Visit note: toy quadcopter drone with hand controller

The customer is a consumer brand that has its toys made under contract. They want a small quadcopter drone with a two-stick radio controller, for children from eight up to fly indoors. Beginners hit walls, furniture and each other, and the toy has to take that and fly on. They plan 100,000 sets a year, in the brand's yellow and black.

**Aircraft**
- 15 cm across, no longer than that, and under 50 mm high. Under 65 g ready to fly.
- 8 minutes of hovering on one charge, from a 3.7 V lithium cell that is charged outside the aircraft by USB.
- It meets a wall at 1 m/s without the blades touching anything, and survives a 1 m fall onto a wooden floor.
- Fingers are kept off the blades.
- It holds its own height, flips, and notices obstacles ahead and behind.
- A child can tell front from back in the air. It should look like a grown-up camera drone, but no camera is wanted.

**Controller**
- For small hands: within 120 x 105 x 40 mm over everything.
- Besides the sticks, it needs controls for power, take-off and emergency stop, speed, flips, and steering that ignores which way the nose points.
- It runs on household cells that any shop sells.

**Safety**
- Toy rules apply. Under EN IEC 62115 both battery compartments open only with a tool, and their screws stay with the covers.
- A parent changes either battery with an ordinary small screwdriver.
- A jammed propeller must not overheat anything.

Processes and suppliers are open.

## Design

**What a beginner does to it**

Three cases size the aircraft: hovering for 8 minutes, a wall at 1 m/s, and a 1 m fall. With about 61 g flying, the fall brings 0.061 x 9.81 x 1 = 0.60 J, perhaps onto one corner. Each rotor carries 15 g in a hover. Flips and height control need thrust in reserve, so I want about one and a half times the weight on a fresh cell.

**Four cages in 150 mm**

Open propellers with bumper arms would be lighter, but they leave the blades bare from above. I give each rotor a full ring with a grille.

The width is then a budget. Two 61 mm cages and a 27 mm body between them make 149 mm. If the cages met on the centre line, the propellers could grow to about 65 mm, and ideal hovering power, which falls with diameter, would drop by a fifth. But the 20 mm wide cell would then have to lie across the rotors' air. I keep the gap: the battery door is 24.8 mm wide and fits it. Lengthwise the rotors stand 74 mm apart, which gives 135 mm overall.

**Thrust from one cell**

The propellers are 51 mm across. A gearbox pays when it turns a larger, slower propeller, and the cage rules that out. So each propeller is pressed straight onto the 1 mm shaft of a 7 x 16 mm coreless motor.

| Per rotor | Needed to hover | Available |
|---|---|---|
| Thrust | 15 g | about 22 g at 30,500 rpm |
| Speed | 25,300 rpm | 30,500 rpm |
| Torque | 0.73 mN m | 0.7 rated, 1.05 peak |

Thrust is 4 x 22 / 61 = 1.4 times the weight at 3.7 V. I estimate 1.2 at half charge, still to be tested. The motor's own bushes carry the rotor, and thrust pulls the can against a lip at the top of its pod.

Hovering takes 3.5 A, or 13 W. The 0.62 Ah cell holds 0.62 / 3.5 x 60 = 10.6 minutes, of which about 85 % is usable: 9.0 minutes. A 0.45 Ah cell would save 5 g and hover on 3.1 A, but last only 0.45 / 3.1 x 60 x 0.85 = 7.4 minutes. At the full 65 g hovering takes 3.5 x (65 / 61)^1.5 = 3.9 A, and the cell still gives 0.62 / 3.9 x 60 x 0.85 = 8.1 minutes. It is 12.5 mm thick, in a bay 13.4 mm deep.

The motors don't keep up with that weight. Hovering asks 4 % more than their rated torque. At 65 g thrust would be only 4 x 22 / 65 = 1.35 times the weight, and hover torque 0.73 x 65 / 61 = 0.78 mN m. Stronger motors are needed; their size, current and weight, and the pods that hold them, are still to be worked out.

**Splitting the cage at the blades**

A one-piece cage can't be loaded: the grille closes the top, and three struts to each motor cross the bottom. I split the rings 31.5 mm above the floor. The black frame carries everything, and the yellow top shell closes it with its four grilles.

Two pins of 1.4 and 2.4 mm let the shell on one way only. Eight screws hold the rings, two to a cage, and three hold the body. At the outer posts, short tongues from each half lap side by side, so that a bump can't push one ring inside the other.

Blade tips clear the rings by about 4 mm, the laps by about 3 mm and the screw columns by a little over 2 mm. I estimate that a flat wall at 1 m/s gives each of two cages about 12.5 N, and that 13 N closes the smallest gap. That is thin, and one cage that takes the whole blow won't hold: it sees 12.5 x √2 = 17.7 N. The rings must be made three times as stiff, which costs grams: at 65 g one cage then sees 17.7 x √(3 x 65 / 61) = 32 N against 39 N. Where that plastic goes is still to be worked out.

**How much finger the grille stops**

Each grille has two rings and six staggered spokes. The middle ring is 2.0 mm deep and the spokes 1.8 mm, because a keel runs below them; this adds stiffness without blocking more air. The inner spokes lie about 4.4 mm above the blades. A closer mesh would guard better but cost thrust, which is short at half charge. Even so, a stiff mesh that stops a child's finger must go above and below the blades; what thrust it costs has to be tested.

**Light plastic that bends**

Frame, shell, propellers and battery door are polypropylene. It bends in a crash where a stiffer plastic may crack. In ABS, the frame and shell, about 20 g together, would weigh some 3 g more. Walls are mostly 0.8 mm.

At 100,000 sets, injection moulds suit all the plastic pieces. The ring windows are open at the split, so each half forms its part in a straight pull. The frame needs one slide, for the tail emitter's tube. Soft TPE feet plug the motor pods from below.

**A battery only a parent can reach**

The cell lies in a belly bay. Its door hooks 1.2 mm over a ledge and closes with one M2 screw into a brass insert. The screw's 2 mm thread is run once through a 1.6 mm lip; behind it a 1.4 mm neck turns freely, so the loosened screw stays in the door. The controller's cell door uses the same screw. The battery connector hangs on leads long enough to part outside the bay.

**Noticing walls**

A board at each end carries two white lights and an infrared receiver behind a diffusing bar. The emitter must not shine straight into that receiver, so it sits in a black tube below the floor. At the nose the tube doubles as the pupil of a dummy camera. Black front and yellow rear propellers show which way the aircraft points.

**Current, wires and a jammed rotor**

Each motor's two leads leave through a slot in the foot, climb a groove under one strut and plug into the central board. Full thrust draws 4 x 1.6 = 6.4 A through a 9 A battery plug. On a fresh cell a jammed motor would draw 4.2 / 0.92 = 4.6 A through a 2 A plug, so the board measures total current and cuts all four motors within 0.1 s. Firmware can hang and leave a jammed motor powered, so the motors also share a supply switch on the board, which a separate timer opens 0.1 s after the firmware's last pulse. A jam that trips the board is then powered for 0.2 s at worst. That brings 4.2 x 4.6 x 0.2 = 3.9 J, which warms about 0.3 g of copper winding by 3.9 / (0.3 x 0.385) = 34 K.

At low throttle a jam can add less than the 0.5 A that trips the board. The motor's normal draw comes on top, so 0.5 x 4.2 = 2.1 W or more can then heat it without end, against 1.1 x 1.1 x 0.92 = 1.1 W at its rated torque. The board must sense each motor's current by itself, which isn't in the model yet.

**The controller**

Two AAA cells lie across the bottom. AA cells would add about 4 mm of depth for a circuit that draws 20 mA. One board carries two bought stick modules, 60 mm apart, and five switches. The shells are ABS, which is stiffer in the hand. They trap the buttons and dummy aerials at assembly, so these need no fasteners. With aerials and sticks it measures about 108 x 95 x 36 mm.

**Assembly and service**

Motors, feet, board, plugs, sensor boards, light bars and propellers go into the frame; then come the shell, chin pod and battery. The controller's back is built complete and lowered onto the front, which lies face down with its buttons in place. Either battery takes one screw. A new propeller takes eleven, which is the price of a closed cage.

**Check against the brief**

- Aircraft size: met, 149 x 135 x about 40 mm.
- Mass under 65 g: met as modelled, about 61 g; whether the mesh, stiffer rings and stronger motors fit in the 4 g left must be weighed. My own goals of 44 g for the aircraft and 85 g for the controller are missed; the controller comes to about 96 g.
- 8 minutes: missed. The cell holds about 9.0, or 8.1 at 65 g, but hovering loads the motors 4 % over their rated torque. The 8.1 hangs on my estimate of 85 %, so the cell must be sized again with the stronger motors.
- Wall at 1 m/s: missed when one cage takes the whole blow; flat against a wall, to be tested, with little margin.
- 1 m fall: to be tested.
- Fingers off the blades: missed. The cages stop bumps and a flat hand, but a child's finger fits through the centre opening, 16.9 mm wide, and the cages are open below. I estimate that 3 to 7 N presses a grille onto the blades.
- Height hold, flips, obstacle sensing: provided for by a barometer and a motion sensor on the central board and by the infrared pairs; to be tested in flight.
- Front told from back, camera look: met by propeller colours and chin pod.
- Charging outside the aircraft: met. The cell unplugs and comes out, and plugs into a USB lead that I pack with the set. The lead's charger gives 0.4 A and stops at 4.2 V; a charge takes at least 0.62 / 0.4 = 1.6 hours.
- Controller size, controls and cells: met, with buttons for power, take-off and stop, speed, flips and steering that ignores the nose; a tilted stick raises the height to about 37 mm.
- Battery covers: met for the small screwdriver (one cross-head screw each); pull on the covers and on their loosened captive screws to be tested.
- Other toy rules: not shown; samples must pass EN 71 and the rest of EN IEC 62115 before release.
- Jammed propeller: open at low throttle until each motor's current is sensed; at higher throttle to be tested, also with the firmware hung; the motor plug sees 2.3 times its rating for 0.1 s, or 0.2 s at worst.

**Blades a finger can still reach**

The mesh, stiffer rings, stronger motors and current sensing for each motor aren't yet in the model that follows. All four hold up its release.

design.py (build123d, millimetres) builds the pieces and their assembly, and ends with product, the parts list, where each made piece names the folder of its shop programs. Its other words: bodies: what moves as one, the first standing still; joins: how the copies of a body hold; joints: a tree, each at 0 in the pose drawn; holds_by: the pair that keeps a setting, or hand, or load; cables: drawn only; order: each copy with the way it comes from, and how far; show: about six seconds of the product at work; beside: lies by the product; yearly: how many are made in a year; spec: the ratings, loads, sizes and flows of such a product; drives: what moves each axis; balances: it walks, flies, swims or balances. Part 1 of 3:

FILE: design.py
"""Caged toy quadcopter, 15 cm, with its two-stick controller. The nose points to -y."""
from functools import cache
from math import atan2, copysign, cos, degrees, pi, radians, sin, tan

from build123d import *


# ================================================================ aircraft: sizes, heights from the feet
ROTOR_X, ROTOR_Y = 44, 37
SPLIT = 31.5  # where the yellow shell meets the black frame
WALL, DRAFT, SHUT_OFF = 0.8, 1, 3
CAGE_R, DUCT_R, LIP_R = 30.5, 29.7, 27.9
DECK_TOP, DECK_BOTTOM = 35.9, 26.5
LOWER_R = 29.4  # outside of the black ring at its lower edge
WAIST_X, WAIST_EDGE, ARM_ROOM_X = 28, 33.8, 33
WINDOW_ANGLES, WINDOW_W = (-135, -75, -15, 45), 19.5  # angles about the front right rotor, from +x
WINDOW_TOP, WINDOW_BOTTOM = 33.3, 28.8
GRILLE_Z, GRILLE_T, RIB_W = 37.3, 1.05, 1.9
KEEL_DEPTH, KEEL_W = 0.95, 0.7  # the middle ring and the spokes run out below in a keel, 2 mm deep in all
GRILLE_RINGS = (9.4, 21.1)
INNER_SPOKES, OUTER_SPOKES, SPOKE_W = (-106, 14, 126), (74, -44, -176), 2.2
SPOKE_BLEND = 0.9  # they widen by so much where they meet a ring
SPOKE_FOOT = (LIP_R + 0.8, DECK_TOP - GRILLE_T - 0.1)  # where an outer spoke enters the rim
CAGE_SCREWS, LUG_R, LUG_D, LUG_Z = (-105, 75), 29.5, 4, (28.3, 32.7)
CAGE_SEAT, SWELL_D = LUG_Z[0], 3  # each screw's head lies bare under its lug, and the rim swells over its tip
LAP_POSTS, LAP_W, LAP_H, LAP_GAP = (-45, 15), 2.8, 1.3, 0.12  # at the outer posts each ring laps inside the other
NOSE_X, NOSE_Y, NOSE_TIP, NOSE_R = 14.6, 45, 46.3, 80
CANOPY_PLAN = [(NOSE_X, -NOSE_Y), (18.6, -8, 5), (27.4, 1.5, 3), (27.4, 6), (13.8, 25, 12), (NOSE_X, NOSE_Y)]
CANOPY_LEAN = 9
CROWN = [(-48, 35.2, 0.3), (-30, 38.5, 0.7), (-10, 40.2, 1), (8, 40.4, 1), (28, 39.8, 0.6), (48, 38.7, -0.4)]  # y, height, fall 15 from the middle
NOSE_FACET = [(14.9, -30, 37.8), (9.4, -45, 35.7), (14.4, -45, 34.2)]
WING_FACET = [(16.4, -10, 39), (27.6, 4, 34.6), (16.6, 4, 39.3)]
PANEL_W, PANEL_Y, PANEL_DEPTH = 10, (-31, 3), 0.15
CANOPY_ROUND = 0.7
ARM_BLEND = [(-30, (16.6, 35.8), (15, 36.3)), (-20, (21, 35.8), (16, 37.6)), (-10, (24, 35.7), (17, 38)), (-2, (23.5, 34.6), (17.5, 37.8))]  # y, its foot and its top (x, z)
TAIL_RIDGE_X, TAIL_RIDGE = 10.8, [(30, 1.5, 39.4), (37, 3.6, 39.6), (43.6, 4.4, 39.6)]  # y, width, height
KEEL_X, KEEL_BOTTOM = 11.6, 25.2
FLOOR = KEEL_BOTTOM + WALL
BAR_W, BAR_H, BAR_POINT = 23, 3.4, 2
BAR_FACE, BAR_SHOULDER, BAR_BACK, BAR_FLANGE = 0.1, 1.25, 2.25, 0.6  # depths behind the nose

MOTOR_D, MOTOR_L, MOTOR_TOP, SHAFT_D, SHAFT_OUT = 7, 16, 24.6, 1, 6.4  # 716 coreless motor
MOTOR_BOTTOM = MOTOR_TOP - MOTOR_L
POD_R, POD_BOTTOM, POD_TOP, POD_WAIST = 4.5, 4.6, 25.4, 9.6
POD_WINDOW_W, POD_WINDOW_Z, POD_CHEEK = 3.5, 14.5, (5, 5.2)
POD_GRIP, RIB_GRIP = 0.05, 0.1  # a side: the top of the motor's seat, and all crush ribs
STRUTS, WIRE_STRUT, POD_VENTS = (-112, 15, 135), 135, (-48, 75, -168)
STRUT_W, STRUT_T = 3, 2.7
STRUT_KNEE, STRUT_ELBOW, STRUT_HEAD = (6.6, POD_WAIST), (23.5, 18.6), (29.1, DECK_BOTTOM)  # the underside: radius, height
STRUT_SLOPE = (STRUT_ELBOW[1] - STRUT_KNEE[1]) / (STRUT_ELBOW[0] - STRUT_KNEE[0])
GROOVE_W, GROOVE_DEPTH, PINCH_W, PINCHES = 1.5, 1.7, 1.1, (12, 18)
FOOT_R, FOOT_WALL = 4, 0.8
FOOT_SPIGOT, FOOT_BEAD = 3.9, 0.12  # it reaches the motor's end cap

PROP_Z, PROP_HUB_D, PROP_HUB = 30.3, 4, (27.2, 32.6)
PROP_PITCH, PROP_STEEPEST, PROP_BORE = 24, 24, 1.04
BLADE_T, BLADE_EDGE = 0.85, 0.4
BLADE = [(1.2, 2.4), (5, 5.2), (10, 7.4), (16, 6.8), (21.5, 5), (24.4, 3.2), (25.6, 1.4)]  # radius, chord

CHIN_Y, CHIN_R, CHIN_BOTTOM, CHIN_WALL = -36.3, 8, 15.8, 1
CHIN_BASE, CHIN_BASE_Y, CHIN_BASE_ROUND = (23.4, 14.6, 3.6), -35, 1.4
CHIN_SCREW, CHIN_SEAT = (9.1, -30.4), 24.2
LENS_D, LENS_Z, BARREL_D = 7.6, 20.2, 5.6
LENS_FACE, LENS_FLOOR = -43.2, -41.6
EMITTER_D, EMITTER_L, EMITTER_SLEEVE = 3, 3.6, (4.2, 3.8)  # T-1 infrared LED; a black sleeve covers its flange and legs
EMITTER_TUBE, EMITTER_BORE, EMITTER_RIB = 4, 3.1, (0.3, 2.2)  # the black tube that it looks through: length, bore, width and length of its crush ribs
NOSE_EMITTER, TAIL_EMITTER = (0, LENS_FACE + EMITTER_TUBE, LENS_Z), (5.2, 41, 22.7)  # the sleeves' shoulders
EMITTER_WAYS, EMITTER_WAY_D = [(0, -32.2), (TAIL_EMITTER[0], 33.4)], 4.5  # holes in the floor that pass them

SMALL_SCREW, BOARD_SCREW = (1.4, 6), (1.4, 4)  # thread-forming
SMALL_PILOT, SMALL_CLEAR, SMALL_HEAD, BOSS_D = 1.1, 1.7, 3.1, 3
CAGE_PILOT_END, CAGE_SHROUD_D = CAGE_SEAT + SMALL_SCREW[1] + 0.5, SMALL_HEAD + 2 * WALL
BODY_SCREWS = [(-CHIN_SCREW[0], CHIN_SCREW[1]), CHIN_SCREW, (9.5, 33.2)]  # the chin pod's screws hold the nose shut, and one the tail
BODY_SEAT, BODY_PILOT_END = FLOOR + 1, 37  # the shell's bosses stand on the frame's
PINS, PIN_L = [(-24, 1.4), (24, 2.4)], 2  # x and diameter: the shell fits one way only
BATTERY, BATTERY_PLAY = (20, 40, 12.5), 1  # 1252038 pouch cell, with 2 mm for its protection circuit
BAY_X, BAY_Y, BAY_BOTTOM = 10.3, (-24.5, 30), 11.8  # leaves the cell room to swell
BAY_NOTCH = (24, 3.2)  # in both side walls, to pinch the cell out
DOOR_SCREW_Y, TONGUE_W, LEDGE = 33.3, 8, 1.3
TONGUE_LAP, LEDGE_WALL = 1.2, 0.5  # how far the tongue lies over the ledge
DOOR_X, DOOR_T, DOOR_SKIRT, DOOR_RIB = 12.4, 1, 6.5, 3
# Both battery covers: an M2 x 6 captive screw in a brass insert; its thread, once run through the cover's lip, can't drop back (EN IEC 62115)
DOOR_SCREW, DOOR_THREAD, DOOR_NECK_D, DOOR_HEAD = (2, 6), 2.4, 1.4, (4, 1.6)
DOOR_LIP_D, DOOR_LIP_T, DOOR_PILLAR_D, DOOR_BORE = 1.6, 1, 4.2, 2.4
DOOR_NECK = DOOR_SCREW[1] - DOOR_THREAD
INSERT, INSERT_BOSS_D = (3, 3), 5.4  # M2 heat-set insert: diameter, length
BOARD_Z, BOARD_T = 30.6, 0.8
BOARD_TOP = BOARD_Z + BOARD_T
BOARD_PLAN = [(11.5, -27, 1.5), (11.5, -22, 3), (20.5, -6.5, 2), (20.5, 6.5, 2), (11.5, 22, 3), (11.5, 27, 1.5)]  # right half
BOARD_SCREWS, BOARD_PINS = [(-8.6, -18.8), (8.6, 18.8)], [(8.6, -18.4), (-8.6, 18.4)]
BOARD_HOLE, BOARD_PIN_D, BOARD_PIN_TOP = 1.7, 1.4, BOARD_TOP + 0.6
SPRUE_AT, SPRUE_D, SPRUE_HOLE = (5.5, -6.5), 2.6, 3  # its stub stays on the frame and keys the board
SHELL_SPRUE_AT, SHELL_SPRUE_D, SHELL_SPRUE_HOLE = (-5.7, -8.2), 3, 3.6  # the shell is fed from inside; this stub hangs through the board
MOTOR_SOCKET, SENSOR_SOCKET = (9, 13), (2, -21.8)  # middle of the pin row
BATTERY_PADS, POWER_SWITCH = [(9.3, 25.1), (9.3, 22.5)], (17.2, 0)  # under the board
BATTERY_SOCKET, PIGTAIL_WAY = (0, 26, BAY_BOTTOM + 1.6), (20, 7.2)  # it hangs on 34 mm of lead, and is stowed behind the cell
SIGNAL_PITCH, POWER_PITCH, SWITCH_PITCH, SWITCH_THROW = 1.25, 2.9, 2.5, 2
BAROMETER, FOAM = (10, 0), (5, 5, 3)
SENSOR_BOARD, SENSOR_Y, SENSOR_Z = (24, 8, 0.8), 37.6, 30.6
SENSOR_PADS = [(2.4 + 1.6 * n, -2.5) for n in range(5)]
EMITTER_PADS = [(0.8, -0.9), (0.8, -2.5)]  # cathode and anode
LEAD_WINDOW_R, LEAD_WINDOW = 33.4, (3.4, 4.8)  # passes a motor's plug

# ================================================================ controller: sizes, heights from its back
PAD_Y = -120  # it lies in front of the aircraft
PAD_OUTLINE = [(0, -41.7), (24, -40.3), (43, -33.7), (50.6, -21), (54, 5), (52.6, 26), (47, 35.8), (30, 40.2), (0, 41.7)]  # right half
PAD_HALF_W, PAD_HALF_H = 54, 41.7
PAD_SPLIT, PAD_FACE = 11.5, 26
PAD_WALL, PAD_FACE_T = 1.9, 1.5  # at the seam, and in face and back
FRONT_ROUND, REAR_ROUND = (8, 4, 14), (5, 3.6, 3.2)  # how far the edges round in: sides, top, bottom
LIP_W, LIP_H = 0.9, 1.2
SLOT, SLOT_Y, SLOT_WALL = (23.4, 8.2, 2.6), 32.6, 1.5
SCOOP_W, SCOOP_DEPTH = 3.2, 0.8  # round the slot, and out over the top edge
STICK_X, STICK_Y, STICK_TILT = 30, 9.5, 25
WELL_R, WELL_CREST_R, WELL_FLOOR_R, WELL_FLOOR, WELL_CREST = 14.8, 12, 10.6, 24, 26.8
GATE_W, GATE_R = 17.4, 5.5
SKIRT_R, SKIRT_T, SKIRT_ANGLE, NECK_D, THUMB_D, THUMB_Z = 12.3, 1, 62, 6.5, 15, 22.5  # about the stick's pivot
LEVER_D, LEVER_FLATS, LEVER_SOCKET = 4, 3, (9, 14.5)  # thumb-stick module's shaft
MODULE_W, MODULE_PIVOT, POT_W, POT_T, POT_PITCH, MODULE_LEG = 13, 6, 9.4, 2.8, 2.5, 5.5
POWER_BUTTON, POWER_BUTTON_AT = (11.8, 5.7), (0, 7)
SMALL_BUTTON, SMALL_BUTTONS_AT = (10.3, 4.4), [(-8.8, -6.5), (8.8, -6.5)]
BUTTON_PROUD, BUTTON_GAP = 1.2, 0.2
BUTTON_TRAVEL, BUTTON_FLOAT, FLANGE_T = 0.3, 0.4, 1.2  # the float between flange and shell keeps tolerances from pressing a switch
SHOULDER, SHOULDER_AT, SHOULDER_ANGLE, SHOULDER_PROUD = (14.6, 6), (41.8, 37.6), 21, 1.6
BEZEL, BEZEL_PROUD, BEZEL_R = (18, 9), 0.6, 26  # the raised collar round each shoulder button
STUB_X, STUB_Y, STUB_L, STUB_ROOT, STUB_TIP, STUB_SLANT = 24, 40.7, 11.8, (13.8, 9), (9, 6.4), 7
SEAM_SEAT = 3.6  # flat seats for the flanges behind the top edge
INDICATOR, INDICATOR_Y = (5, 2.2), 18
PIPE_W, PIPE_SLEEVE, PIPE_LIFT = 7, (8, 1), 0.3  # the light pipe, its sleeve's length and wall, and its gap over the board
PAD_BOARD_Z, PAD_BOARD_T = 6.3, 1.2
PAD_BOARD_TOP = PAD_BOARD_Z + PAD_BOARD_T
PAD_BOARD_PLAN = [(46, -10.6, 2), (46, 29.9, 1), (32.5, 34.5, 1), (28, 25, 2)]  # right half
PAD_BOARD_SCREWS = [(x * side, y) for x, y in ((19.5, -6.6), (42, 20.5)) for side in (-1, 1)]
PAD_POST, PAD_PADS = (0, 13), [(31, -8), (35, -8)]  # centre support and battery wires' holes
TACT_W, TACT_BODY, TACT_H, PLUNGER_D = 6, 3.5, 13, 3.4  # 6 x 6 tactile switches
TACT_PINS, SIDE_TACT_PINS = [(x, y) for x in (-3.25, 3.25) for y in (-2.25, 2.25)], [(-2.25, -2.6), (2.25, -2.6), (-3.5, -5.1), (3.5, -5.1)]
PAD_SCREW = (2, 6)  # thread-forming
PAD_PILOT, PAD_CLEAR, PAD_HEAD, PAD_BOSS_D = 1.6, 2.4, 4.4, 4.4
PAD_SHELL_SCREWS, PAD_SEAT = [(x * side, y) for x, y in ((42, -21), (22, 29.2)) for side in (-1, 1)], 10
CELL_D, CELL_L, CELL_Z, CELL_PITCH = 10.3, 44.3, 7, 10.8  # IEC LR03 (AAA)
CELL_BAY, CELL_BAY_Y, CELL_ROOF, CELL_WALL = (49.8, 21.8), -23.5, 12.5, 1.2
CONTACT_T, CONTACT_X, CONTACT_W, CONTACT_TAB = 0.4, 24.4, 9.4, (3.2, 4.8)
DIMPLE_D, DIMPLE_H, BARB = 2.4, 0.6, 0.35  # a dimple reaches the shortest pip that IEC LR03 allows
SPRING_D, SPRING_WIRE, SPRING_FITTED, SPRING_FREE = 6, 0.5, 2 * CONTACT_X - DIMPLE_H - CELL_L, 7.5
CELL_DOOR_T, CELL_DOOR_LAP, CELL_DOOR_SLIDE, CELL_DOOR_SCREW_X, CELL_DOOR_SEAT = 1.3, 0.8, 1.5, 30, 1.8
CELL_DOOR_RIB, CELL_DOOR_RIB_PITCH = (43, 1, 2.5), 10.3  # length, width and height; between and beside the cells


# ================================================================ sketches and plain features
def profile(corners, plane=Plane.XY):
    """A closed sketch through corners (u, v); a third number rounds that corner."""
    with BuildSketch() as sketch:
        Polygon(*[c[:2] for c in corners], align=None)
        for u, v, radius in (c for c in corners if len(c) == 3):
            fillet(sketch.vertices().sort_by_distance((u, v, 0))[0], radius)
    return plane * sketch.face()


def mirrored(half):
    """A whole outline from its right half."""
    return [*half, *[(-c[0], *c[1:]) for c in reversed(half) if c[0]]]


def inset(corners, by):
    """An anticlockwise outline moved inward."""
    moved = []
    for before, here, after in zip([corners[-1], *corners], corners, [*corners[1:], corners[0]]):
        a, b = (Vector(p[1] - q[1], q[0] - p[0]).normalized() for p, q in ((before, here), (here, after)))
        shift = (a + b) * (by / (1 + a.dot(b)))
        moved.append((here[0] + shift.X, here[1] + shift.Y, *[radius - by * copysign(1, a.cross(b).Z) for radius in here[2:]]))
    return moved


def oblong(width, length, radius=0, x=0, y=0):
    return [(x + i * width / 2, y + j * length / 2, *[radius] * bool(radius)) for i, j in ((1, -1), (1, 1), (-1, 1), (-1, -1))]


def turned(corners, arc=360):
    """A section (r, z) revolved about Z."""
    return Solid.revolve(profile(corners, Plane.XZ), arc, Axis.Z)


def prism(corners, axis, start, end):
    """A section drawn across "x" (y, z), "y" (x, z) or "z" (x, y), extruded from start to end."""
    plane, way = {"x": (Plane.YZ, Vector(1, 0, 0)), "y": (Plane.XZ, Vector(0, 1, 0)), "z": (Plane.XY, Vector(0, 0, 1))}[axis]
    return Solid.extrude(Pos(way * start) * profile(corners, plane), way * (end - start))


def tapered(corners, start, end, draft=DRAFT):
    """An anticlockwise plan extruded along Z, narrowing from start to end."""
    narrow = inset(corners, abs(end - start) * tan(radians(draft)))
    return Solid.make_loft([profile(c, Plane.XY.offset(z)).outer_wire() for c, z in ((corners, start), (narrow, end))], ruled=True)


def peg(diameter, start, end, x=0, y=0, draft=DRAFT):
    """A round boss or core pin along Z, narrowing from start to end."""
    tip = diameter / 2 - abs(end - start) * tan(radians(draft))
    return Pos(x, y) * turned([(0, start), (diameter / 2, start), (tip, end), (0, end)])


def pilot(diameter, mouth, end, x=0, y=0):
    """A cored hole with a lead-in at its mouth."""
    way, radius = copysign(1, end - mouth), diameter / 2
    return Pos(x, y) * turned([(0, mouth - way * 0.1), (radius + 0.35, mouth - way * 0.1), (radius + 0.02, mouth + way * 0.3), (radius - abs(end - mouth) * 0.009 + 0.02, end), (0, end)])


def dowel(diameter, start, end, x=0, y=0):
    """A moulded pin with a chamfered tip."""
    return Pos(x, y) * turned([(0, start), (diameter / 2, start), (diameter / 2 - 0.02, end - copysign(0.3, end - start)), (diameter / 2 - 0.3, end), (0, end)])


def captive_hole(seat, x, y):
    """In a battery cover, up from the screw's seat: the lip, then the room for the thread when it is undone."""
    lip, bore, top = seat + DOOR_LIP_T, DOOR_BORE / 2, seat + DOOR_NECK + 0.1
    return Pos(x, y) * turned([(0, seat - 0.1), (DOOR_LIP_D / 2 + 0.3, seat - 0.1), (DOOR_LIP_D / 2, seat + 0.2), (DOOR_LIP_D / 2, lip), (bore, lip), (bore + 0.03, top), (0, top)])


def polar(radius, angle):
    return radius * cos(radians(angle)), radius * sin(radians(angle))


def both_sides(*solids):
    return [*solids, *[s.mirror(Plane.YZ) for s in solids]]


def both_ends(*solids):
    return [*solids, *[s.mirror(Plane.XZ) for s in solids]]


def in_cages(*solids):
    """Features drawn about the front right rotor, repeated in all four cages."""
    return both_ends(*both_sides(*[Pos(ROTOR_X, -ROTOR_Y) * s for s in solids]))


def facet(points, drop=0):
    """What a flat through three points cuts away."""
    a, b, c = map(Vector, points)
    normal = (b - a).cross(c - a).normalized()
    return Plane(a, z_dir=normal * copysign(1, normal.Z)).offset(-drop) * prism(oblong(140, 140), "z", 0, 30)


# ================================================================ what shell and frame share
def deck(rim):
    """The four cages as solid discs and the arms between them, all with one rim section (r, z)."""
    section = [(0, rim[0][1]), *rim, (0, rim[-1][1])]
    return in_cages(Rot(Z=180) * turned(section, 270), prism(section, "x", -ROTOR_X, 0))


def nose_plan(side=((NOSE_X, -NOSE_Y), (NOSE_X, NOSE_Y))):
    return mirrored([(0, -NOSE_TIP, NOSE_R), *side, (0, NOSE_TIP, NOSE_R)])


def bar_outline(grow=0):
    """The light bar's pointed face (x, z)."""
    tip, flat, half = BAR_W / 2, BAR_W / 2 - BAR_POINT, BAR_H / 2
    return inset(mirrored([(flat, SPLIT - half), (tip, SPLIT), (flat, SPLIT + half)]), -grow)


@cache
def bar_notches():
    return both_ends(prism(bar_outline(0.08), "y", -NOSE_TIP - 1, -NOSE_Y + 1.4))


@cache
def cage_windows(edge):
    """Openings round the cages, from the split to one ring's edge."""
    section = mirrored([(WINDOW_W / 2 + 0.3, SPLIT - copysign(0.5, edge - SPLIT)), (WINDOW_W / 2 - 0.3, edge, 0.9)])
    return in_cages(*[Rot(Z=angle) * prism(section, "x", LIP_R - 2, CAGE_R + 2) for angle in WINDOW_ANGLES])


CAGE_SCREW_AT = [polar(LUG_R, angle) for angle in CAGE_SCREWS]
LAP_FACE, LAP_BACK = DUCT_R - LAP_GAP, DUCT_R - LAP_GAP - WALL


def laps(way, root):
    """Tongues that reach up (way 1) or down (-1) past the split, side by side with the other ring's."""
    tip = SPLIT + way * LAP_H
    section = [*root, (DUCT_R + 0.2, SPLIT), (LAP_FACE, SPLIT), (LAP_FACE - 0.1, tip - way * 0.4), (LAP_FACE - 0.35, tip), (LAP_BACK, tip)]
    tongue = prism(section, "y", -LAP_W, LAP_W) & tapered(oblong(6, LAP_W, x=DUCT_R), root[0][1] - way, tip + way, 0.6)
    return in_cages(*[Rot(Z=angle + way * degrees((LAP_W / 2 + LAP_GAP) / DUCT_R)) * tongue for angle in LAP_POSTS])


NOSE_EMITTER_PLACE, TAIL_EMITTER_PLACE = Location(NOSE_EMITTER, (90, 0, 0)), Location(TAIL_EMITTER, (-90, 0, 0))


def emitter_bore(length=EMITTER_TUBE + 1):
    """The tube that an emitter is pressed into from behind; it widens toward its mouth. Three crush ribs grip the LED."""
    (wide, long), root, face = EMITTER_RIB, EMITTER_BORE / 2 + 0.1, EMITTER_D / 2 - RIB_GRIP
    with BuildPart() as bore:
        add(peg(EMITTER_BORE, -0.3, length, draft=-0.55))
        with PolarLocations(0, 3, start_angle=90):
            add(prism([(root, -0.4), (root, long + 0.8), (face + 0.02, long), (face, -0.4)], "y", -wide / 2, wide / 2), mode=Mode.SUBTRACT)
    return bore.solid()


# ================================================================ top shell
@cache
def crown(drop):
    """All that lies under the canopy's arched top."""
    with BuildPart() as arch:
        for y, height, fall in CROWN:
            edge = height - drop - 4 * fall
            with BuildSketch(Plane.XZ.offset(-y)):
                with BuildLine():
                    ThreePointArc((30, edge), (0, height - drop), (-30, edge))
                    Polyline((-30, edge), (-30, SPLIT - 2), (30, SPLIT - 2), (30, edge))
                make_face()
        loft()
    return arch.solid()


@cache
def canopy(wall=0):
    """The raised spine with its swept wings; with a wall, the room under it."""
    with BuildPart() as spine:
        add(tapered(inset(nose_plan(CANOPY_PLAN), wall), SPLIT, SPLIT + 9.5, CANOPY_LEAN))
        add(crown(wall * 1.1), mode=Mode.INTERSECT)
        add(both_sides(facet(NOSE_FACET, wall), facet(WING_FACET, wall)), mode=Mode.SUBTRACT)
        if not wall:
            top = [edge for face in spine.faces() if face.normal_at().Z > 0.7 for edge in face.edges()]
            fillet([edge for edge in top if top.count(edge) == 1], CANOPY_ROUND)
    return spine.solid()


def arm_blends(wall=0):
    """The hollow sweep from each front arm up to the canopy; with a wall, the room under it."""
    with BuildPart() as sweep:
        for y, foot, top in ARM_BLEND:
            foot, top = (Vector(x - wall * 0.3, z - wall) for x, z in (foot, top))
            with BuildSketch(Plane.XZ.offset(-y)):
                with BuildLine():
                    SagittaArc(foot, top, (top - foot).length / 14)
                    Polyline(top, (top.X - 1.5, top.Y), (top.X - 1.5, SPLIT + 1.5), (foot.X, SPLIT + 1.5), foot)
                make_face()
        loft()
    return both_sides(sweep.solid())


def tail_ridges():
    """A low ridge rises along each edge of the tail."""
    with BuildPart() as ridge:
        for y, width, height in TAIL_RIDGE:
            with BuildSketch(Plane.XZ.offset(-y)):
                with Locations((TAIL_RIDGE_X, height - width / 8)):
                    Ellipse(width / 2, width / 8)
        loft()
    return both_sides(ridge.solid())


def upper_rim(wall=0):
    return [(CAGE_R - wall, SPLIT), (CAGE_R - wall - 0.25, DECK_TOP - wall, 2.2 - wall)]


def upper_waist(wall=0):
    return prism(mirrored([(WAIST_X - wall, SPLIT), (WAIST_X - wall - 0.2, WAIST_EDGE - wall * 0.8), (19, DECK_TOP - wall - 0.1)]), "y", -10, 10)


def shell_posts(top=SPLIT + 10):
    """Bosses for the body's screws and the sprue's stub, from top down to the frame's bosses."""
    posts = [(BOSS_D - 0.2, *place) for place in BODY_SCREWS] + [(SHELL_SPRUE_D - 0.25, *SHELL_SPRUE_AT)]
    return [peg(diameter, BODY_SEAT, top, x, y, -0.55) for diameter, x, y in posts]


@cache
def shell_room():
    """The hollow between the four duct walls, less what hangs in it."""
    arm = [(ROTOR_Y - r, *rest) for r, *rest in upper_rim(WALL)] + [(ROTOR_Y, DECK_TOP - WALL), (ROTOR_Y, SPLIT)]
    keeper = tapered(oblong(WALL + 0.1, 3, x=8, y=SENSOR_Y + 0.4), SPLIT + 8, SENSOR_Z + SENSOR_BOARD[1] / 2 + 0.3, 0.6)
    with BuildPart() as room:
        add(both_ends(prism(arm, "x", -ARM_ROOM_X, ARM_ROOM_X)))
        add([upper_waist(WALL), canopy(WALL), *arm_blends(WALL + 0.2)])
        add(in_cages(peg(2 * CAGE_R - 0.1, SPLIT - 1, SPLIT + 11, draft=-DRAFT)), mode=Mode.SUBTRACT)
        add(both_ends(*both_sides(keeper)), mode=Mode.SUBTRACT)
        add([peg(diameter + 1, SPLIT + 6, SPLIT, x) for x, diameter in PINS] + shell_posts(), mode=Mode.SUBTRACT)
    return room.solids().sort_by(SortBy.VOLUME)[-1]


def upper_duct(cap):
    """Inside of a yellow ring up to its lip; cap closes the section above."""
    under_lip = DECK_TOP - WALL - 0.1
    columns = [peg(2 * SMALL_SCREW[0] + 0.1, DECK_TOP - 0.2, SPLIT - 1.5, x, y, 0.55) for x, y in CAGE_SCREW_AT]  # round the screws
    return turned([(0, SPLIT - 1), (DUCT_R + 0.05, SPLIT - 1), (DUCT_R - 0.2, under_lip, 1.3), (LIP_R, under_lip), *cap]).cut(*columns)


def rib_section(width, height, centre=0, keel=KEEL_DEPTH):
    left, right = centre - width / 2, centre + width / 2
    under = [(centre + side * KEEL_W / 2, GRILLE_Z - keel) for side in (-1, 1) if keel]
    return [(left, GRILLE_Z), *under, (right, GRILLE_Z), (right - 0.05, GRILLE_Z + height, 0.6), (left + 0.05, GRILLE_Z + height, 0.6)]


def spoke(rows, slope=0):
    """Along +x through rows (radius, width); it falls by slope from the first."""
    sections = [Pos(Z=slope * (rows[0][0] - r)) * profile(rib_section(width, GRILLE_T - 0.1, keel=KEEL_DEPTH - 0.1), Plane.YZ.offset(r)) for r, width in rows]
    return Solid.make_loft([section.outer_wire() for section in sections], ruled=True)


@cache
def grille():
    (inner, middle), wide, run = GRILLE_RINGS, SPOKE_W + 2 * SPOKE_BLEND, RIB_W / 2 + SPOKE_BLEND
    level = spoke([(inner, wide), (inner + run, SPOKE_W), (middle - run, SPOKE_W), (middle, wide)])
    sloping = spoke([(middle + 0.2, wide), (middle + run, SPOKE_W), (DUCT_R + 0.05, SPOKE_W)], (GRILLE_Z - SPOKE_FOOT[1]) / (SPOKE_FOOT[0] - middle - 0.2))
    sloping = sloping.cut(prism([(LIP_R + 0.2, DECK_TOP + 0.1), (CAGE_R, DECK_TOP - 1.8), (CAGE_R, DECK_TOP + 0.1)], "y", -SPOKE_W, SPOKE_W))
    with BuildPart() as guard:
        for radius, keel in ((inner, 0), (middle, KEEL_DEPTH)):
            revolve(profile(rib_section(RIB_W, GRILLE_T, radius, keel), Plane.XZ), Axis.Z)
        add([Rot(Z=angle) * level for angle in INNER_SPOKES])
        add([Rot(Z=angle) * sloping for angle in OUTER_SPOKES])
    return guard.solid()


def cage_pilot(x, y):
    """It narrows round the screw's point, to stay inside the rim."""
    point = CAGE_PILOT_END - 1.4
    return pilot(SMALL_PILOT, SPLIT, point, x, y).fuse(peg(SMALL_PILOT, point, CAGE_PILOT_END, x, y, 10))


def body_pilots():
    return [pilot(SMALL_PILOT, BODY_SEAT, BODY_PILOT_END, x, y) for x, y in BODY_SCREWS]


@cache
def make_top_shell():
    swell = [(SWELL_D / 2, LUG_Z[1]), (SWELL_D / 2 - 0.1, DECK_TOP - 0.3, 1.1), (0, DECK_TOP - 0.3)]
    lug = Pos(LUG_R, 0) * turned([(0, SPLIT), (LUG_D / 2, SPLIT), (LUG_D / 2 - 0.05, LUG_Z[1], 0.3), *swell])
    panel = tapered(oblong(PANEL_W, PANEL_Y[1] - PANEL_Y[0], 1.5, y=sum(PANEL_Y) / 2), SPLIT + 10, SPLIT + 5, 10).cut(crown(PANEL_DEPTH))
    with BuildPart() as shell:
        add(deck(upper_rim()))
        add([upper_waist(), canopy()])
        add(arm_blends() + tail_ridges())
        add(panel, mode=Mode.SUBTRACT)
        add(in_cages(*[Rot(Z=angle) * lug for angle in CAGE_SCREWS]))
        add(shell_room(), mode=Mode.SUBTRACT)
        add(in_cages(upper_duct([(LIP_R + 0.05, DECK_TOP + 1), (0, DECK_TOP + 1)])), mode=Mode.SUBTRACT)
        add(cage_windows(WINDOW_TOP) + bar_notches(), mode=Mode.SUBTRACT)
        add(in_cages(grille()))
        add(laps(-1, [(LAP_BACK - 0.1, DECK_TOP - 0.6), (LAP_BACK + 0.2, DECK_TOP - 0.6), (DUCT_R + 0.2, DECK_TOP - 1.6)]))
        add(shell_posts(SPLIT + 0.5) + [dowel(diameter, SPLIT, SPLIT - PIN_L, x) for x, diameter in PINS])
        add(in_cages(*[cage_pilot(x, y) for x, y in CAGE_SCREW_AT]), mode=Mode.SUBTRACT)
        add(body_pilots(), mode=Mode.SUBTRACT)
    return shell.part


# ================================================================ frame
def lower_rim(wall=0):
    return [(LOWER_R - wall, DECK_BOTTOM + wall), (CAGE_R - wall - 0.25, WINDOW_BOTTOM + 0.4), (CAGE_R - wall, SPLIT)]


def lower_waist(wall=0):
    return prism(mirrored([(r - CAGE_R + WAIST_X, z) for r, z in lower_rim(wall)]), "y", -10, 10)


def keel(wall=0):
    """The belly from nose to tail."""
    section = mirrored([(KEEL_X - wall * 0.3, KEEL_BOTTOM + wall), (NOSE_X + 1, DECK_BOTTOM + 1 + wall * 1.1), (NOSE_X + 1, SPLIT + 1)])
    with BuildPart() as belly:
        add(tapered(inset(nose_plan(), wall), SPLIT, KEEL_BOTTOM - 1, 4))
        add(prism(section, "y", -50, 50), mode=Mode.INTERSECT)
    return belly.solid()


def sensor_guide():
    """Slotted block that holds one end of a sensor board and backs the light bar."""
    wide, high, thick = SENSOR_BOARD
    slot_y, front = -SENSOR_Y - thick / 2, -NOSE_Y + BAR_BACK - 0.1
    with BuildPart() as guide:
        add(tapered(oblong(3.4, thick + 2 * WALL + 0.5, x=wide / 2 + 0.7, y=slot_y), KEEL_BOTTOM, SPLIT + 0.1, 0.6))
        add(tapered(oblong(WALL + 0.1, slot_y - front, x=wide / 2 - 0.3, y=(slot_y + front) / 2), KEEL_BOTTOM, SPLIT - 0.3, 0.6))
        add(tapered(oblong(4, thick + 0.32, x=wide / 2 - 1.8, y=slot_y), SPLIT + 1, SENSOR_Z - high / 2, 0.6), mode=Mode.SUBTRACT)
    return guide.solid()


@cache
def frame_room():
    """The tub between the four duct walls, less the posts and ribs that stand in it."""
    arm = [(ROTOR_Y - r, z) for r, z in lower_rim(WALL)] + [(ROTOR_Y, SPLIT), (ROTOR_Y, DECK_BOTTOM + WALL)]
    with BuildPart() as room:
        add(both_ends(prism(arm, "x", -ARM_ROOM_X + 1.5, ARM_ROOM_X - 1.5)))
        add([lower_waist(WALL), keel(WALL)])
        add(in_cages(peg(2 * CAGE_R - 0.1, SPLIT + 1, KEEL_BOTTOM - 1, draft=-DRAFT)), mode=Mode.SUBTRACT)
        add(both_ends(*both_sides(sensor_guide())), mode=Mode.SUBTRACT)
        add([peg(BOSS_D + 0.2, KEEL_BOTTOM, BOARD_Z, x, y) for x, y in BOARD_SCREWS], mode=Mode.SUBTRACT)
        add([peg(BOSS_D - 0.4, KEEL_BOTTOM, BOARD_Z, x, y) for x, y in BOARD_PINS], mode=Mode.SUBTRACT)
        add([peg(BOSS_D + 0.3, KEEL_BOTTOM, BODY_SEAT, x, y) for x, y in BODY_SCREWS] + [peg(diameter + 2, KEEL_BOTTOM, SPLIT + 0.1, x) for x, diameter in PINS], mode=Mode.SUBTRACT)
    return room.solids().sort_by(SortBy.VOLUME)[-1]


def lower_duct(floor):
    """Inside of a black ring; floor closes the section below."""
    return turned([*floor, *[(r - CAGE_R + DUCT_R, z) for r, z in lower_rim()[1:]], (DUCT_R, SPLIT + 1), (0, SPLIT + 1)])


def strut_line(rise):
    """A strut's underside, or a line so far above it: radius, height."""
    return [(STRUT_KNEE[0] - rise * 0.45, STRUT_KNEE[1] + rise * 0.9), (STRUT_ELBOW[0] - rise * 0.65, STRUT_ELBOW[1] + rise * 0.8, 14 - rise), (STRUT_HEAD[0] - rise * 0.25, STRUT_HEAD[1] + rise * 0.85)]


def strut_draft(half):
    """Drafted sides that climb with a strut; half: half width, and height over the strut's straight underside."""
    return Solid.extrude(Pos(Z=STRUT_KNEE[1] - STRUT_SLOPE * STRUT_KNEE[0]) * profile(mirrored(half), Plane.YZ), Vector(CAGE_R, 0, STRUT_SLOPE * CAGE_R))


def strut():
    knee, elbow, head = strut_line(STRUT_T)
    side = [(POD_R - 0.8, POD_BOTTOM + 0.3), (STRUT_KNEE[0] - 0.7, POD_BOTTOM + 1.8, 1), *strut_line(0), (DUCT_R + 0.1, head[1]), head, elbow, knee, (POD_R - 0.8, knee[1])]
    with BuildPart() as arm:
        add(prism(side, "y", -STRUT_W, STRUT_W))
        add(strut_draft([(STRUT_W / 2 - 0.08, -6), (STRUT_W / 2, 0.3), (STRUT_W / 2 - 0.14, 11)]), mode=Mode.INTERSECT)
    return arm.solid()


@cache
def pod_cores():
    """The motor's seat, the low vents and the struts' grooves, all open from below."""
    seat, low = MOTOR_D / 2 - POD_GRIP, POD_BOTTOM - 1
    bore = turned([(0, low), (seat + 0.5, low), (seat + 0.42, POD_BOTTOM), (seat + 0.19, POD_BOTTOM + 0.4), (seat, MOTOR_TOP), (2, MOTOR_TOP), (1.95, POD_TOP + 1), (0, POD_TOP + 1)])
    vent = prism(mirrored([(1.3, low), (0.9, POD_WAIST + 1.4, 0.6)]), "x", 2, POD_R + 0.5)
    knee, elbow, head = strut_line(GROOVE_DEPTH)
    groove = [(knee[0] - 0.3, low), (head[0], low), (head[0], DECK_BOTTOM - 0.1), (head[0] - 1.1, DECK_BOTTOM - 0.2), elbow, knee]
    lead_way = [(2, low), (knee[0], low), (knee[0], MOTOR_BOTTOM + 0.6), (2, MOTOR_BOTTOM - 0.2)]
    sides = strut_draft([(GROOVE_W / 2 + 0.26, -20), (GROOVE_W / 2 - 0.12, 11)])
    groove, lead_way = (prism(section, "y", -GROOVE_W, GROOVE_W) & sides for section in (groove, lead_way))
    return [bore, *[Rot(Z=angle) * vent for angle in POD_VENTS], *[Rot(Z=angle) * groove for angle in STRUTS], Rot(Z=WIRE_STRUT) * lead_way]


@cache
def pod_windows():
    """Three slots that show and cool the motor's can, open from above; backs and sides lean where the mould's halves shut."""
    back, top = MOTOR_D / 2 - 0.15, POD_TOP + 1
    lean = (top - POD_WINDOW_Z) * tan(radians(SHUT_OFF))
    slot = prism(mirrored([(POD_WINDOW_W / 2 - lean, POD_WINDOW_Z, 0.8), (POD_WINDOW_W / 2, top)]), "x", 2, POD_R + 1)
    slot = slot.cut(prism([(0, POD_WINDOW_Z - 1), (back, POD_WINDOW_Z - 1), (back, POD_WINDOW_Z), (back - lean, top), (0, top)], "y", -POD_R, POD_R))
    return [Rot(Z=angle) * slot for angle in STRUTS]


@cache
def pod():
    reach, wide = POD_CHEEK
    cheek = tapered(oblong(reach - 2, wide, 0.8, x=reach / 2 + 1), POD_WAIST, POD_TOP - 0.3, 0.6)
    face, start = MOTOR_D / 2 - RIB_GRIP, POD_WAIST + 2
    rib = prism([(face + 0.35, start), (face + 0.35, MOTOR_TOP + 0.1), (face, MOTOR_TOP + 0.1), (face, start + 1.2)], "y", -0.3, 0.3)  # crush rib that grips the motor
    pinches = [Pos(radius, 0, STRUT_KNEE[1] + STRUT_SLOPE * (radius - STRUT_KNEE[0])) * prism(oblong(1, 0.5, y=PINCH_W / 2 + 0.25), "z", 0.4, 2.4) for radius in PINCHES]
    with BuildPart() as holder:
        revolve(profile([(0, POD_BOTTOM), (POD_R - 0.1, POD_BOTTOM), (POD_R, POD_WAIST), (POD_R - 0.2, POD_TOP, 0.5), (0, POD_TOP)], Plane.XZ), Axis.Z)
        add([Rot(Z=angle) * strut() for angle in STRUTS])
        add([Rot(Z=angle) * cheek for angle in STRUTS])
        add(pod_cores() + pod_windows(), mode=Mode.SUBTRACT)
        add([Rot(Z=angle) * rib for angle in POD_VENTS])
        add([Rot(Z=WIRE_STRUT) * pinch for pinch in both_ends(*pinches)])  # hold the leads in their groove
    return holder.solid()


DOOR_UNDER = BAY_BOTTOM - DOOR_T
DOOR_INSERT_Z = DOOR_UNDER + DOOR_NECK


def bay_plan(grow=0, front=0):
    return inset(oblong(2 * BAY_X, BAY_Y[1] - BAY_Y[0] + front, 1, y=(sum(BAY_Y) - front) / 2), -grow)


@cache
def bay_room():
    """The battery bay, open from below, less the cell's stops and the door's ledge."""
    stop = tapered(oblong(3.6, WALL + 0.2, x=BAY_X, y=-(BATTERY[1] + BATTERY_PLAY + WALL + 0.2) / 2), KEEL_BOTTOM + 0.1, BAY_BOTTOM + 1.2, 0.6)
    with BuildPart() as room:
        add(tapered(bay_plan(0.1), BAY_BOTTOM - 1, KEEL_BOTTOM, 0.6))
        add(both_ends(*both_sides(stop)), mode=Mode.SUBTRACT)
        add(prism(oblong(TONGUE_W - 0.4, 2 * LEDGE, y=BAY_Y[0]), "z", BAY_BOTTOM, BAY_BOTTOM + WALL), mode=Mode.SUBTRACT)
    return room.solid()


@cache
def cage_screw_holes():
    hole = turned([(0, DECK_BOTTOM - 1), (SMALL_HEAD / 2 + 0.05, DECK_BOTTOM - 1), (SMALL_HEAD / 2, CAGE_SEAT), (SMALL_CLEAR / 2, CAGE_SEAT), (SMALL_CLEAR / 2, SPLIT + 0.5), (0, SPLIT + 0.5)])
    return [Pos(x, y) * hole for x, y in CAGE_SCREW_AT]


@cache
def frame_holes_below():
    """Screw holes, head recesses and openings that are formed from below."""
    holes = in_cages(*cage_screw_holes())
    holes += [peg(SMALL_CLEAR + 0.05, KEEL_BOTTOM - 0.1, BODY_SEAT + 0.1, x, y, 0.6) for x, y in BODY_SCREWS]
    holes.append(pilot(INSERT[0] - 0.06, DOOR_INSERT_Z, KEEL_BOTTOM, 0, DOOR_SCREW_Y))
    long, deep = BAY_NOTCH
    holes.append(prism(mirrored([(long / 2 + 2, BAY_BOTTOM - 1), (long / 2, BAY_BOTTOM + deep, 1.5)]), "x", -DOOR_X, DOOR_X))
    # Ways for the emitters, the motors' plugs, the battery socket's leads and the switch
    holes += [peg(EMITTER_WAY_D, KEEL_BOTTOM - 0.1, FLOOR + 0.2, x, y) for x, y in EMITTER_WAYS]
    holes += in_cages(Rot(Z=WIRE_STRUT) * prism(oblong(*LEAD_WINDOW, 0.8, LEAD_WINDOW_R), "z", DECK_BOTTOM - 1, DECK_BOTTOM + WALL + 0.2))
    holes.append(prism(oblong(*PIGTAIL_WAY, 1, *BATTERY_SOCKET[:2]), "z", KEEL_BOTTOM - 1, FLOOR + 0.2))
    holes.append(prism(oblong(4.6, 9.4, 0.4, *POWER_SWITCH), "z", DECK_BOTTOM - 1, DECK_BOTTOM + WALL + 0.2))
    return holes


@cache
def frame_holes_above():
    """Pilots for the board's screws, sockets for the shell's pins, and the window over the door's ledge."""
    holes = [pilot(SMALL_PILOT, BOARD_Z, BOARD_TOP - BOARD_SCREW[1] - 1.2, x, y) for x, y in BOARD_SCREWS]
    holes += [pilot(diameter + 0.2, SPLIT, SPLIT - PIN_L - 1.5, x) for x, diameter in PINS]
    low, top = BAY_BOTTOM + WALL, FLOOR + 0.5
    window = tapered(oblong(TONGUE_W + 0.6, 2 * LEDGE + 0.4, y=BAY_Y[0]), low, top, -SHUT_OFF)
    return holes + [window & prism([(BAY_Y[0] - 0.1, low), (0, low), (0, top), (BAY_Y[0] - 0.2, top)], "x", -TONGUE_W, TONGUE_W)]


def emitter_tube(place, top):
    """A black block round an emitter's bore, drafted from top to its round far side."""
    (x, y, z), radius = place.position, EMITTER_D / 2 + WALL + 0.1
    way, ahead = copysign(1, top - z), copysign(EMITTER_TUBE, y)
    section = [(x + u, v, *r) for u, v, *r in mirrored([(radius + 0.1, top), (radius, z - way * radius, radius - 0.1)])]
    spare = abs(top - z) * tan(radians(DRAFT))
    return prism(section, "y", y - 2 * ahead, y + 2 * ahead) & tapered(oblong(4 * radius, EMITTER_TUBE + 2 * spare, x=x, y=y + ahead / 2), top, z - way * 2 * radius)


@cache
def make_frame():
    lug = peg(LUG_D, SPLIT, LUG_Z[0], LUG_R, draft=0.6)
    # The wall behind a screw's head is wide only below the blades
    wide, slim = CAGE_SHROUD_D / 2, SMALL_CLEAR / 2 + 0.7
    shroud = Pos(LUG_R, 0) * turned([(0, DECK_BOTTOM), (wide, DECK_BOTTOM), (wide - 0.05, CAGE_SEAT + 0.4), (slim + 0.03, CAGE_SEAT + 1.2), (slim, SPLIT), (0, SPLIT)])
    shroud &= turned([(0, DECK_BOTTOM - 1), (LOWER_R - 0.3, DECK_BOTTOM - 1), (DUCT_R + 0.5, SPLIT + 0.5), (0, SPLIT + 0.5)])
    with BuildPart() as frame:
        add(deck(lower_rim()))
        add([lower_waist(), keel()])
        add(in_cages(*[Rot(Z=angle) * lug for angle in CAGE_SCREWS]))
        add(frame_room(), mode=Mode.SUBTRACT)
        add(in_cages(lower_duct([(0, KEEL_BOTTOM - 1), (LOWER_R - 1, KEEL_BOTTOM - 1), (LOWER_R - 1, DECK_BOTTOM)])), mode=Mode.SUBTRACT)
        add(cage_windows(WINDOW_BOTTOM) + bar_notches(), mode=Mode.SUBTRACT)
        add(in_cages(pod()))
        add(in_cages(*[Rot(Z=angle) * shroud for angle in CAGE_SCREWS]))
        add(laps(1, [(LAP_BACK - 0.1, DECK_BOTTOM + 0.4), (LOWER_R - 0.2, DECK_BOTTOM + 0.4), (DUCT_R + 0.2, WINDOW_BOTTOM + 0.4)]))
        add(emitter_tube(TAIL_EMITTER_PLACE, KEEL_BOTTOM + 0.2))
        # Battery bay with the boss for its door's screw
        add([tapered(bay_plan(WALL + 0.15, LEDGE_WALL), KEEL_BOTTOM + 0.2, BAY_BOTTOM, 0.6), peg(INSERT_BOSS_D + 0.1, KEEL_BOTTOM + 0.2, DOOR_INSERT_Z, 0, DOOR_SCREW_Y, 0.6)])
        add(bay_room(), mode=Mode.SUBTRACT)
        add([*frame_holes_below(), *frame_holes_above(), TAIL_EMITTER_PLACE * emitter_bore()], mode=Mode.SUBTRACT)
        add([dowel(BOARD_PIN_D, BOARD_Z, BOARD_PIN_TOP, x, y) for x, y in BOARD_PINS])
        add(peg(SPRUE_D, FLOOR, SPLIT + LAP_H, *SPRUE_AT))
    return frame.part


def door_notch():
    """Clears the frame's ledge, and lets the mould reach under the tongue."""
    return prism(oblong(TONGUE_W + 0.2, 2 * LEDGE + 0.4, y=BAY_Y[0]), "z", BAY_BOTTOM - DOOR_T - 1, BAY_BOTTOM + WALL + 0.2)


@cache
def make_battery_door():
    """Hooks over the bay's ledge and is shut by one captive screw; skirts and ribs carry the cell in a hard landing."""
    under, hook, long, middle = DOOR_UNDER, BAY_BOTTOM + WALL + 0.2, BAY_Y[1] - BAY_Y[0], sum(BAY_Y) / 2
    tip = BAY_Y[0] + LEDGE - TONGUE_LAP
    with BuildPart() as door:
        with BuildSketch(Plane.XY.offset(under)):
            add(profile(oblong(2 * DOOR_X, long + 2 * WALL, 0.6, y=middle)))
            with Locations((0, DOOR_SCREW_Y)):
                Circle(DOOR_PILLAR_D / 2 + 1.5)
        extrude(amount=DOOR_T)
        add(peg(DOOR_PILLAR_D, BAY_BOTTOM, DOOR_INSERT_Z, 0, DOOR_SCREW_Y))
        add(captive_hole(under, 0, DOOR_SCREW_Y), mode=Mode.SUBTRACT)
        add(both_sides(tapered(oblong(WALL + 0.1, long, x=DOOR_X - 0.5, y=middle), BAY_BOTTOM, BAY_BOTTOM + DOOR_SKIRT, 0.6)))
        add([tapered(oblong(2 * TONGUE_W, WALL + 0.1, y=y), BAY_BOTTOM, BAY_BOTTOM + DOOR_RIB, 0.6) for y in (BAY_Y[0] + LEDGE + 0.75, (BATTERY[1] + BATTERY_PLAY + WALL + 0.2) / 2)])
        add(prism([(tip, under), (BAY_Y[0] + LEDGE + 1, under), (BAY_Y[0] + LEDGE + 0.95, hook + WALL), (tip + 0.05, hook + WALL)], "x", -TONGUE_W / 2, TONGUE_W / 2))
        add(door_notch(), mode=Mode.SUBTRACT)
    return door.part


# ================================================================ propellers, feet, chin pod, light bars
def blade_rows():
    """Radius, and the leading edge's place (y, z) there: half a chord along the pitch angle."""
    return [(radius, *polar(chord / 2, min(PROP_STEEPEST, degrees(atan2(PROP_PITCH, 2 * pi * radius))))) for radius, chord in BLADE]


def propeller_bore():
    """Blind, with three crush ribs that grip the shaft."""
    radius, mouth, floor, face = PROP_BORE / 2, PROP_HUB[0] - PROP_Z, MOTOR_TOP + SHAFT_OUT - PROP_Z, SHAFT_D / 2 - RIB_GRIP
    with BuildPart() as bore:
        revolve(profile([(0, mouth - 0.1), (radius + 0.4, mouth - 0.1), (radius, mouth + 0.3), (radius, floor), (0, floor)], Plane.XZ), Axis.Z)
        with PolarLocations(0, 3):
            add(prism([(radius + 0.1, mouth + 0.3), (radius + 0.1, floor + 0.1), (face, floor + 0.1), (face, mouth + 0.9)], "y", -0.12, 0.12), mode=Mode.SUBTRACT)
    return bore.solid()

def propeller(hand):
    """hand 1 turns anticlockwise seen from above, -1 clockwise."""
    low, high = (z - PROP_Z for z in PROP_HUB)
    with BuildPart() as blade:
        for radius, y, z in blade_rows():
            with BuildSketch(Plane.YZ.offset(radius)):
                with BuildLine():
                    Polyline((-hand * y, BLADE_EDGE - z), (-hand * y, -z), (hand * y, z), (hand * y, z + BLADE_EDGE))
                    Spline((hand * y, z + BLADE_EDGE), (0, BLADE_T + 0.04 * y), (-hand * y, BLADE_EDGE - z))
                make_face()
        loft()
    with BuildPart() as rotor:
        revolve(profile([(0, low), (PROP_HUB_D / 2 - 0.3, low), (PROP_HUB_D / 2, 0), (PROP_HUB_D / 2 - 0.1, high, 1.2), (0, high)], Plane.XZ), Axis.Z)
        with PolarLocations(0, 2):
            add(blade.part)
        add(propeller_bore(), mode=Mode.SUBTRACT)
    return rotor.part


@cache
def make_propeller_ccw():
    return propeller(1)


@cache
def make_propeller_cw():
    return propeller(-1)


@cache
def make_foot():
    spigot, inner, top = MOTOR_D / 2 + 0.18, MOTOR_D / 2 - FOOT_WALL, POD_BOTTOM + FOOT_SPIGOT
    bead = [(spigot - 0.01, POD_BOTTOM + 0.6), (spigot + FOOT_BEAD, POD_BOTTOM + 1), (spigot - 0.02, POD_BOTTOM + 1.8)]
    with BuildPart() as foot:
        revolve(profile([(0, 0), (FOOT_R - 0.1, 0, 3.3), (FOOT_R, POD_BOTTOM), (spigot, POD_BOTTOM), *bead, (spigot - 0.05, top - 0.4), (spigot - 0.35, top),
                         (inner + 0.15, top), (inner, FOOT_WALL + 0.2, 2.2), (0, FOOT_WALL + 0.2)], Plane.XZ), Axis.Z)
        add(prism(mirrored([(GROOVE_W / 2, POD_BOTTOM), (GROOVE_W / 2 + 0.15, top + 1)]), "x", 0, FOOT_R + 1), mode=Mode.SUBTRACT)  # passes the motor's leads
    return foot.part


def chin_dome(wall=0):
    radius, bottom = CHIN_R - wall, CHIN_BOTTOM + wall
    return Pos(0, CHIN_Y) * turned([(0, bottom), (radius - 0.2, bottom, 6 - wall), (radius, KEEL_BOTTOM + wall), (0, KEEL_BOTTOM + wall)])


def chin_base(wall=0):
    wide, long, deep = CHIN_BASE
    with BuildPart() as plate:
        add(tapered(inset(oblong(wide, long, 2.2, y=CHIN_BASE_Y), wall), KEEL_BOTTOM + wall / 9, KEEL_BOTTOM - deep + wall, 8))
        fillet(plate.edges().group_by(Axis.Z)[0], CHIN_BASE_ROUND - wall)
    return plate.solid()


@cache
def chin_room():
    with BuildPart() as room:
        add([chin_dome(CHIN_WALL), chin_base(CHIN_WALL)])
        add(prism([(-50, CHIN_BOTTOM), (LENS_FLOOR + CHIN_WALL + 0.2, CHIN_BOTTOM), (LENS_FLOOR + CHIN_WALL, KEEL_BOTTOM + 2), (-50, KEEL_BOTTOM + 2)], "x", -15, 15), mode=Mode.SUBTRACT)
        add(both_sides(peg(SMALL_HEAD + 2 * CHIN_WALL + 0.4, KEEL_BOTTOM - CHIN_BASE[2], KEEL_BOTTOM + 1, *CHIN_SCREW)), mode=Mode.SUBTRACT)
        add(emitter_tube(NOSE_EMITTER_PLACE, CHIN_BOTTOM), mode=Mode.SUBTRACT)
    return room.solids().sort_by(SortBy.VOLUME)[-1]


def lens_relief():
    """The ring round the lens barrel, as a cutter along the nose."""
    out = -CHIN_Y + CHIN_R + 1
    section = [(0, out), (LENS_D / 2 + 0.1, out), (LENS_D / 2, -LENS_FLOOR), (BARREL_D / 2, -LENS_FLOOR), (BARREL_D / 2 - 0.05, -LENS_FACE, 0.4), (0, -LENS_FACE)]
    return Location((0, 0, LENS_Z), (90, 0, 0)) * turned(section)


@cache
def make_chin_pod():
    screw = turned([(0, CHIN_BOTTOM + 5), (SMALL_HEAD / 2 + 0.05, CHIN_BOTTOM + 5), (SMALL_HEAD / 2, CHIN_SEAT), (SMALL_CLEAR / 2, CHIN_SEAT), (SMALL_CLEAR / 2, KEEL_BOTTOM + 1), (0, KEEL_BOTTOM + 1)])
    with BuildPart() as chin:
        add([chin_base(), chin_dome()])
        add([chin_room(), lens_relief()], mode=Mode.SUBTRACT)
        add(NOSE_EMITTER_PLACE * emitter_bore(), mode=Mode.SUBTRACT)  # the pupil
        add(both_sides(Pos(*CHIN_SCREW) * screw), mode=Mode.SUBTRACT)
    return chin.part


def behind_nose(depth):
    """All that lies more than depth behind the nose's curved face."""
    return prism(inset(nose_plan(((NOSE_X, -NOSE_Y), (NOSE_X + 30, -NOSE_Y + 4), (NOSE_X + 30, NOSE_Y))), depth), "z", SPLIT - 20, SPLIT + 20)


@cache
def make_light_bar():
    with BuildPart() as bar:
        add(prism(bar_outline(BAR_FLANGE), "y", -NOSE_TIP - 1, -NOSE_Y + 4) & behind_nose(BAR_SHOULDER))  # flange
        add(prism(bar_outline(), "y", -NOSE_TIP - 1, -NOSE_Y + 3) & behind_nose(BAR_FACE))
        add(behind_nose(BAR_BACK), mode=Mode.SUBTRACT)
    return bar.part


# ================================================================ aircraft: boards and bought parts, all
@cache
def make_flight_board():
    with BuildPart() as board:
        with BuildSketch():
            add(profile(mirrored(BOARD_PLAN)))
            with Locations(*BOARD_SCREWS, *BOARD_PINS):
                Circle(BOARD_HOLE / 2, mode=Mode.SUBTRACT)
            with Locations(SPRUE_AT):
                Circle(SPRUE_HOLE / 2, mode=Mode.SUBTRACT)
            with Locations(SHELL_SPRUE_AT):
                Circle(SHELL_SPRUE_HOLE / 2, mode=Mode.SUBTRACT)
        extrude(amount=BOARD_T)
    return board.part


@cache
def make_sensor_board():
    with BuildPart() as board:
        with BuildSketch():
            RectangleRounded(*SENSOR_BOARD[:2], 0.5)
        extrude(amount=SENSOR_BOARD[2])
    return board.part


@cache
def make_infrared_emitter():
    """It shines along +z; the sleeve's shoulder lies at z = 0."""
    lens, sleeve, long = EMITTER_D / 2, EMITTER_SLEEVE[0] / 2, EMITTER_SLEEVE[1]
    with BuildPart() as emitter:
        revolve(profile([(0, -long), (sleeve - 0.9, -long), (sleeve, -1.4), (sleeve, 0), (lens, 0), (lens, EMITTER_L, lens - 0.1), (0, EMITTER_L)], Plane.XZ), Axis.Z)
    return emitter.part


@cache
def make_barometer_foam():
    with BuildPart() as foam:
        with BuildSketch():
            RectangleRounded(*FOAM[:2], 0.8)
        extrude(amount=FOAM[2])
    return foam.part


@cache
def make_motor():
    """Can, magnet and end cap; the front face lies at z = 0."""
    can, bore, low = MOTOR_D / 2, SHAFT_D / 2 + 0.02, -MOTOR_L
    with BuildPart() as motor:
        revolve(profile([(0, low), (can, low), (can, 0, 0.3), (1.2, 0), (1.2, 0.4), (bore, 0.4), (bore, -12.3), (2.3, -12.3), (2.3, -1), (can - 0.4, -1),
                         (can - 0.4, -13.7), (bore, -13.7), (bore, low + 0.8), (0, low + 0.8)], Plane.XZ), Axis.Z)
    return motor.part


@cache
def make_motor_rotor():
    """Shaft with the cup winding."""
    shaft = SHAFT_D / 2
    with BuildPart() as rotor:
        revolve(profile([(0, 0.85 - MOTOR_L), (shaft, 0.85 - MOTOR_L), (shaft, -13.5), (2.95, -13.5), (2.95, -1.5), (2.45, -1.5), (2.45, -12.5), (shaft, -12.5),
                         (shaft, SHAFT_OUT - 0.15), (shaft - 0.15, SHAFT_OUT), (0, SHAFT_OUT)], Plane.XZ), Axis.Z)
    return rotor.part


@cache
def make_battery():
    with BuildPart() as cell:
        Box(*BATTERY, align=(Align.CENTER, Align.CENTER, Align.MIN))
        fillet(cell.edges().filter_by(Axis.Y), 1.5)
    return cell.part


SIGNAL_SOCKET = (5.5, 3.4, 1.6)  # 1.25 mm wire-to-board header, right angle: depth, height, how far its plug stands out
PLUG_Z, PLUG_GRIP = SIGNAL_SOCKET[1] / 2, 0.04


def signal_plug(poles, grip=PLUG_GRIP):
    """It points along -x; a rib on top keys it."""
    depth, _, out = SIGNAL_SOCKET
    with BuildPart() as plug:
        add(prism(oblong(poles * SIGNAL_PITCH + 0.6 + grip, 2.2 + grip, y=PLUG_Z), "x", 0.9, depth - 0.6 + out))
        add(prism(oblong(0.8, 1, y=PLUG_Z + 1), "x", 1.6, depth - 0.6 + out))
    return plug.solid()


def signal_socket(poles):
    depth, high, _ = SIGNAL_SOCKET
    with BuildPart() as socket:
        add(prism(oblong(poles * SIGNAL_PITCH + 1.75, high, y=high / 2), "x", -0.6, depth - 0.6))
        add([signal_plug(poles, 0), prism(oblong(0.8, 1, y=PLUG_Z + 1), "x", 0.9, depth)], mode=Mode.SUBTRACT)
    return socket.part


@cache
def make_motor_socket():
    return signal_socket(2)


@cache
def make_motor_plug():
    return signal_plug(2)


@cache
def make_sensor_socket():
    return signal_socket(5)


@cache
def make_sensor_plug():
    return signal_plug(5)


POWER_SOCKET = (6, 6.2, 3, 4)  # BT2.0 flying connector: each half's length, width and height, and how far the plug enters


def plug_nose(grip):
    """It points along -x; two cut corners key it."""
    _, wide, high, deep = POWER_SOCKET
    y, z = (wide - 1 + grip) / 2, (high - 1 + grip) / 2
    return prism(mirrored([(y, -z), (y, z - 0.6), (y - 0.6, z)]), "x", -deep, 0)


@cache
def make_battery_plug():
    with BuildPart() as plug:
        Box(*POWER_SOCKET[:3], align=(Align.MIN, Align.CENTER, Align.CENTER))
        add(plug_nose(PLUG_GRIP))
    return plug.part
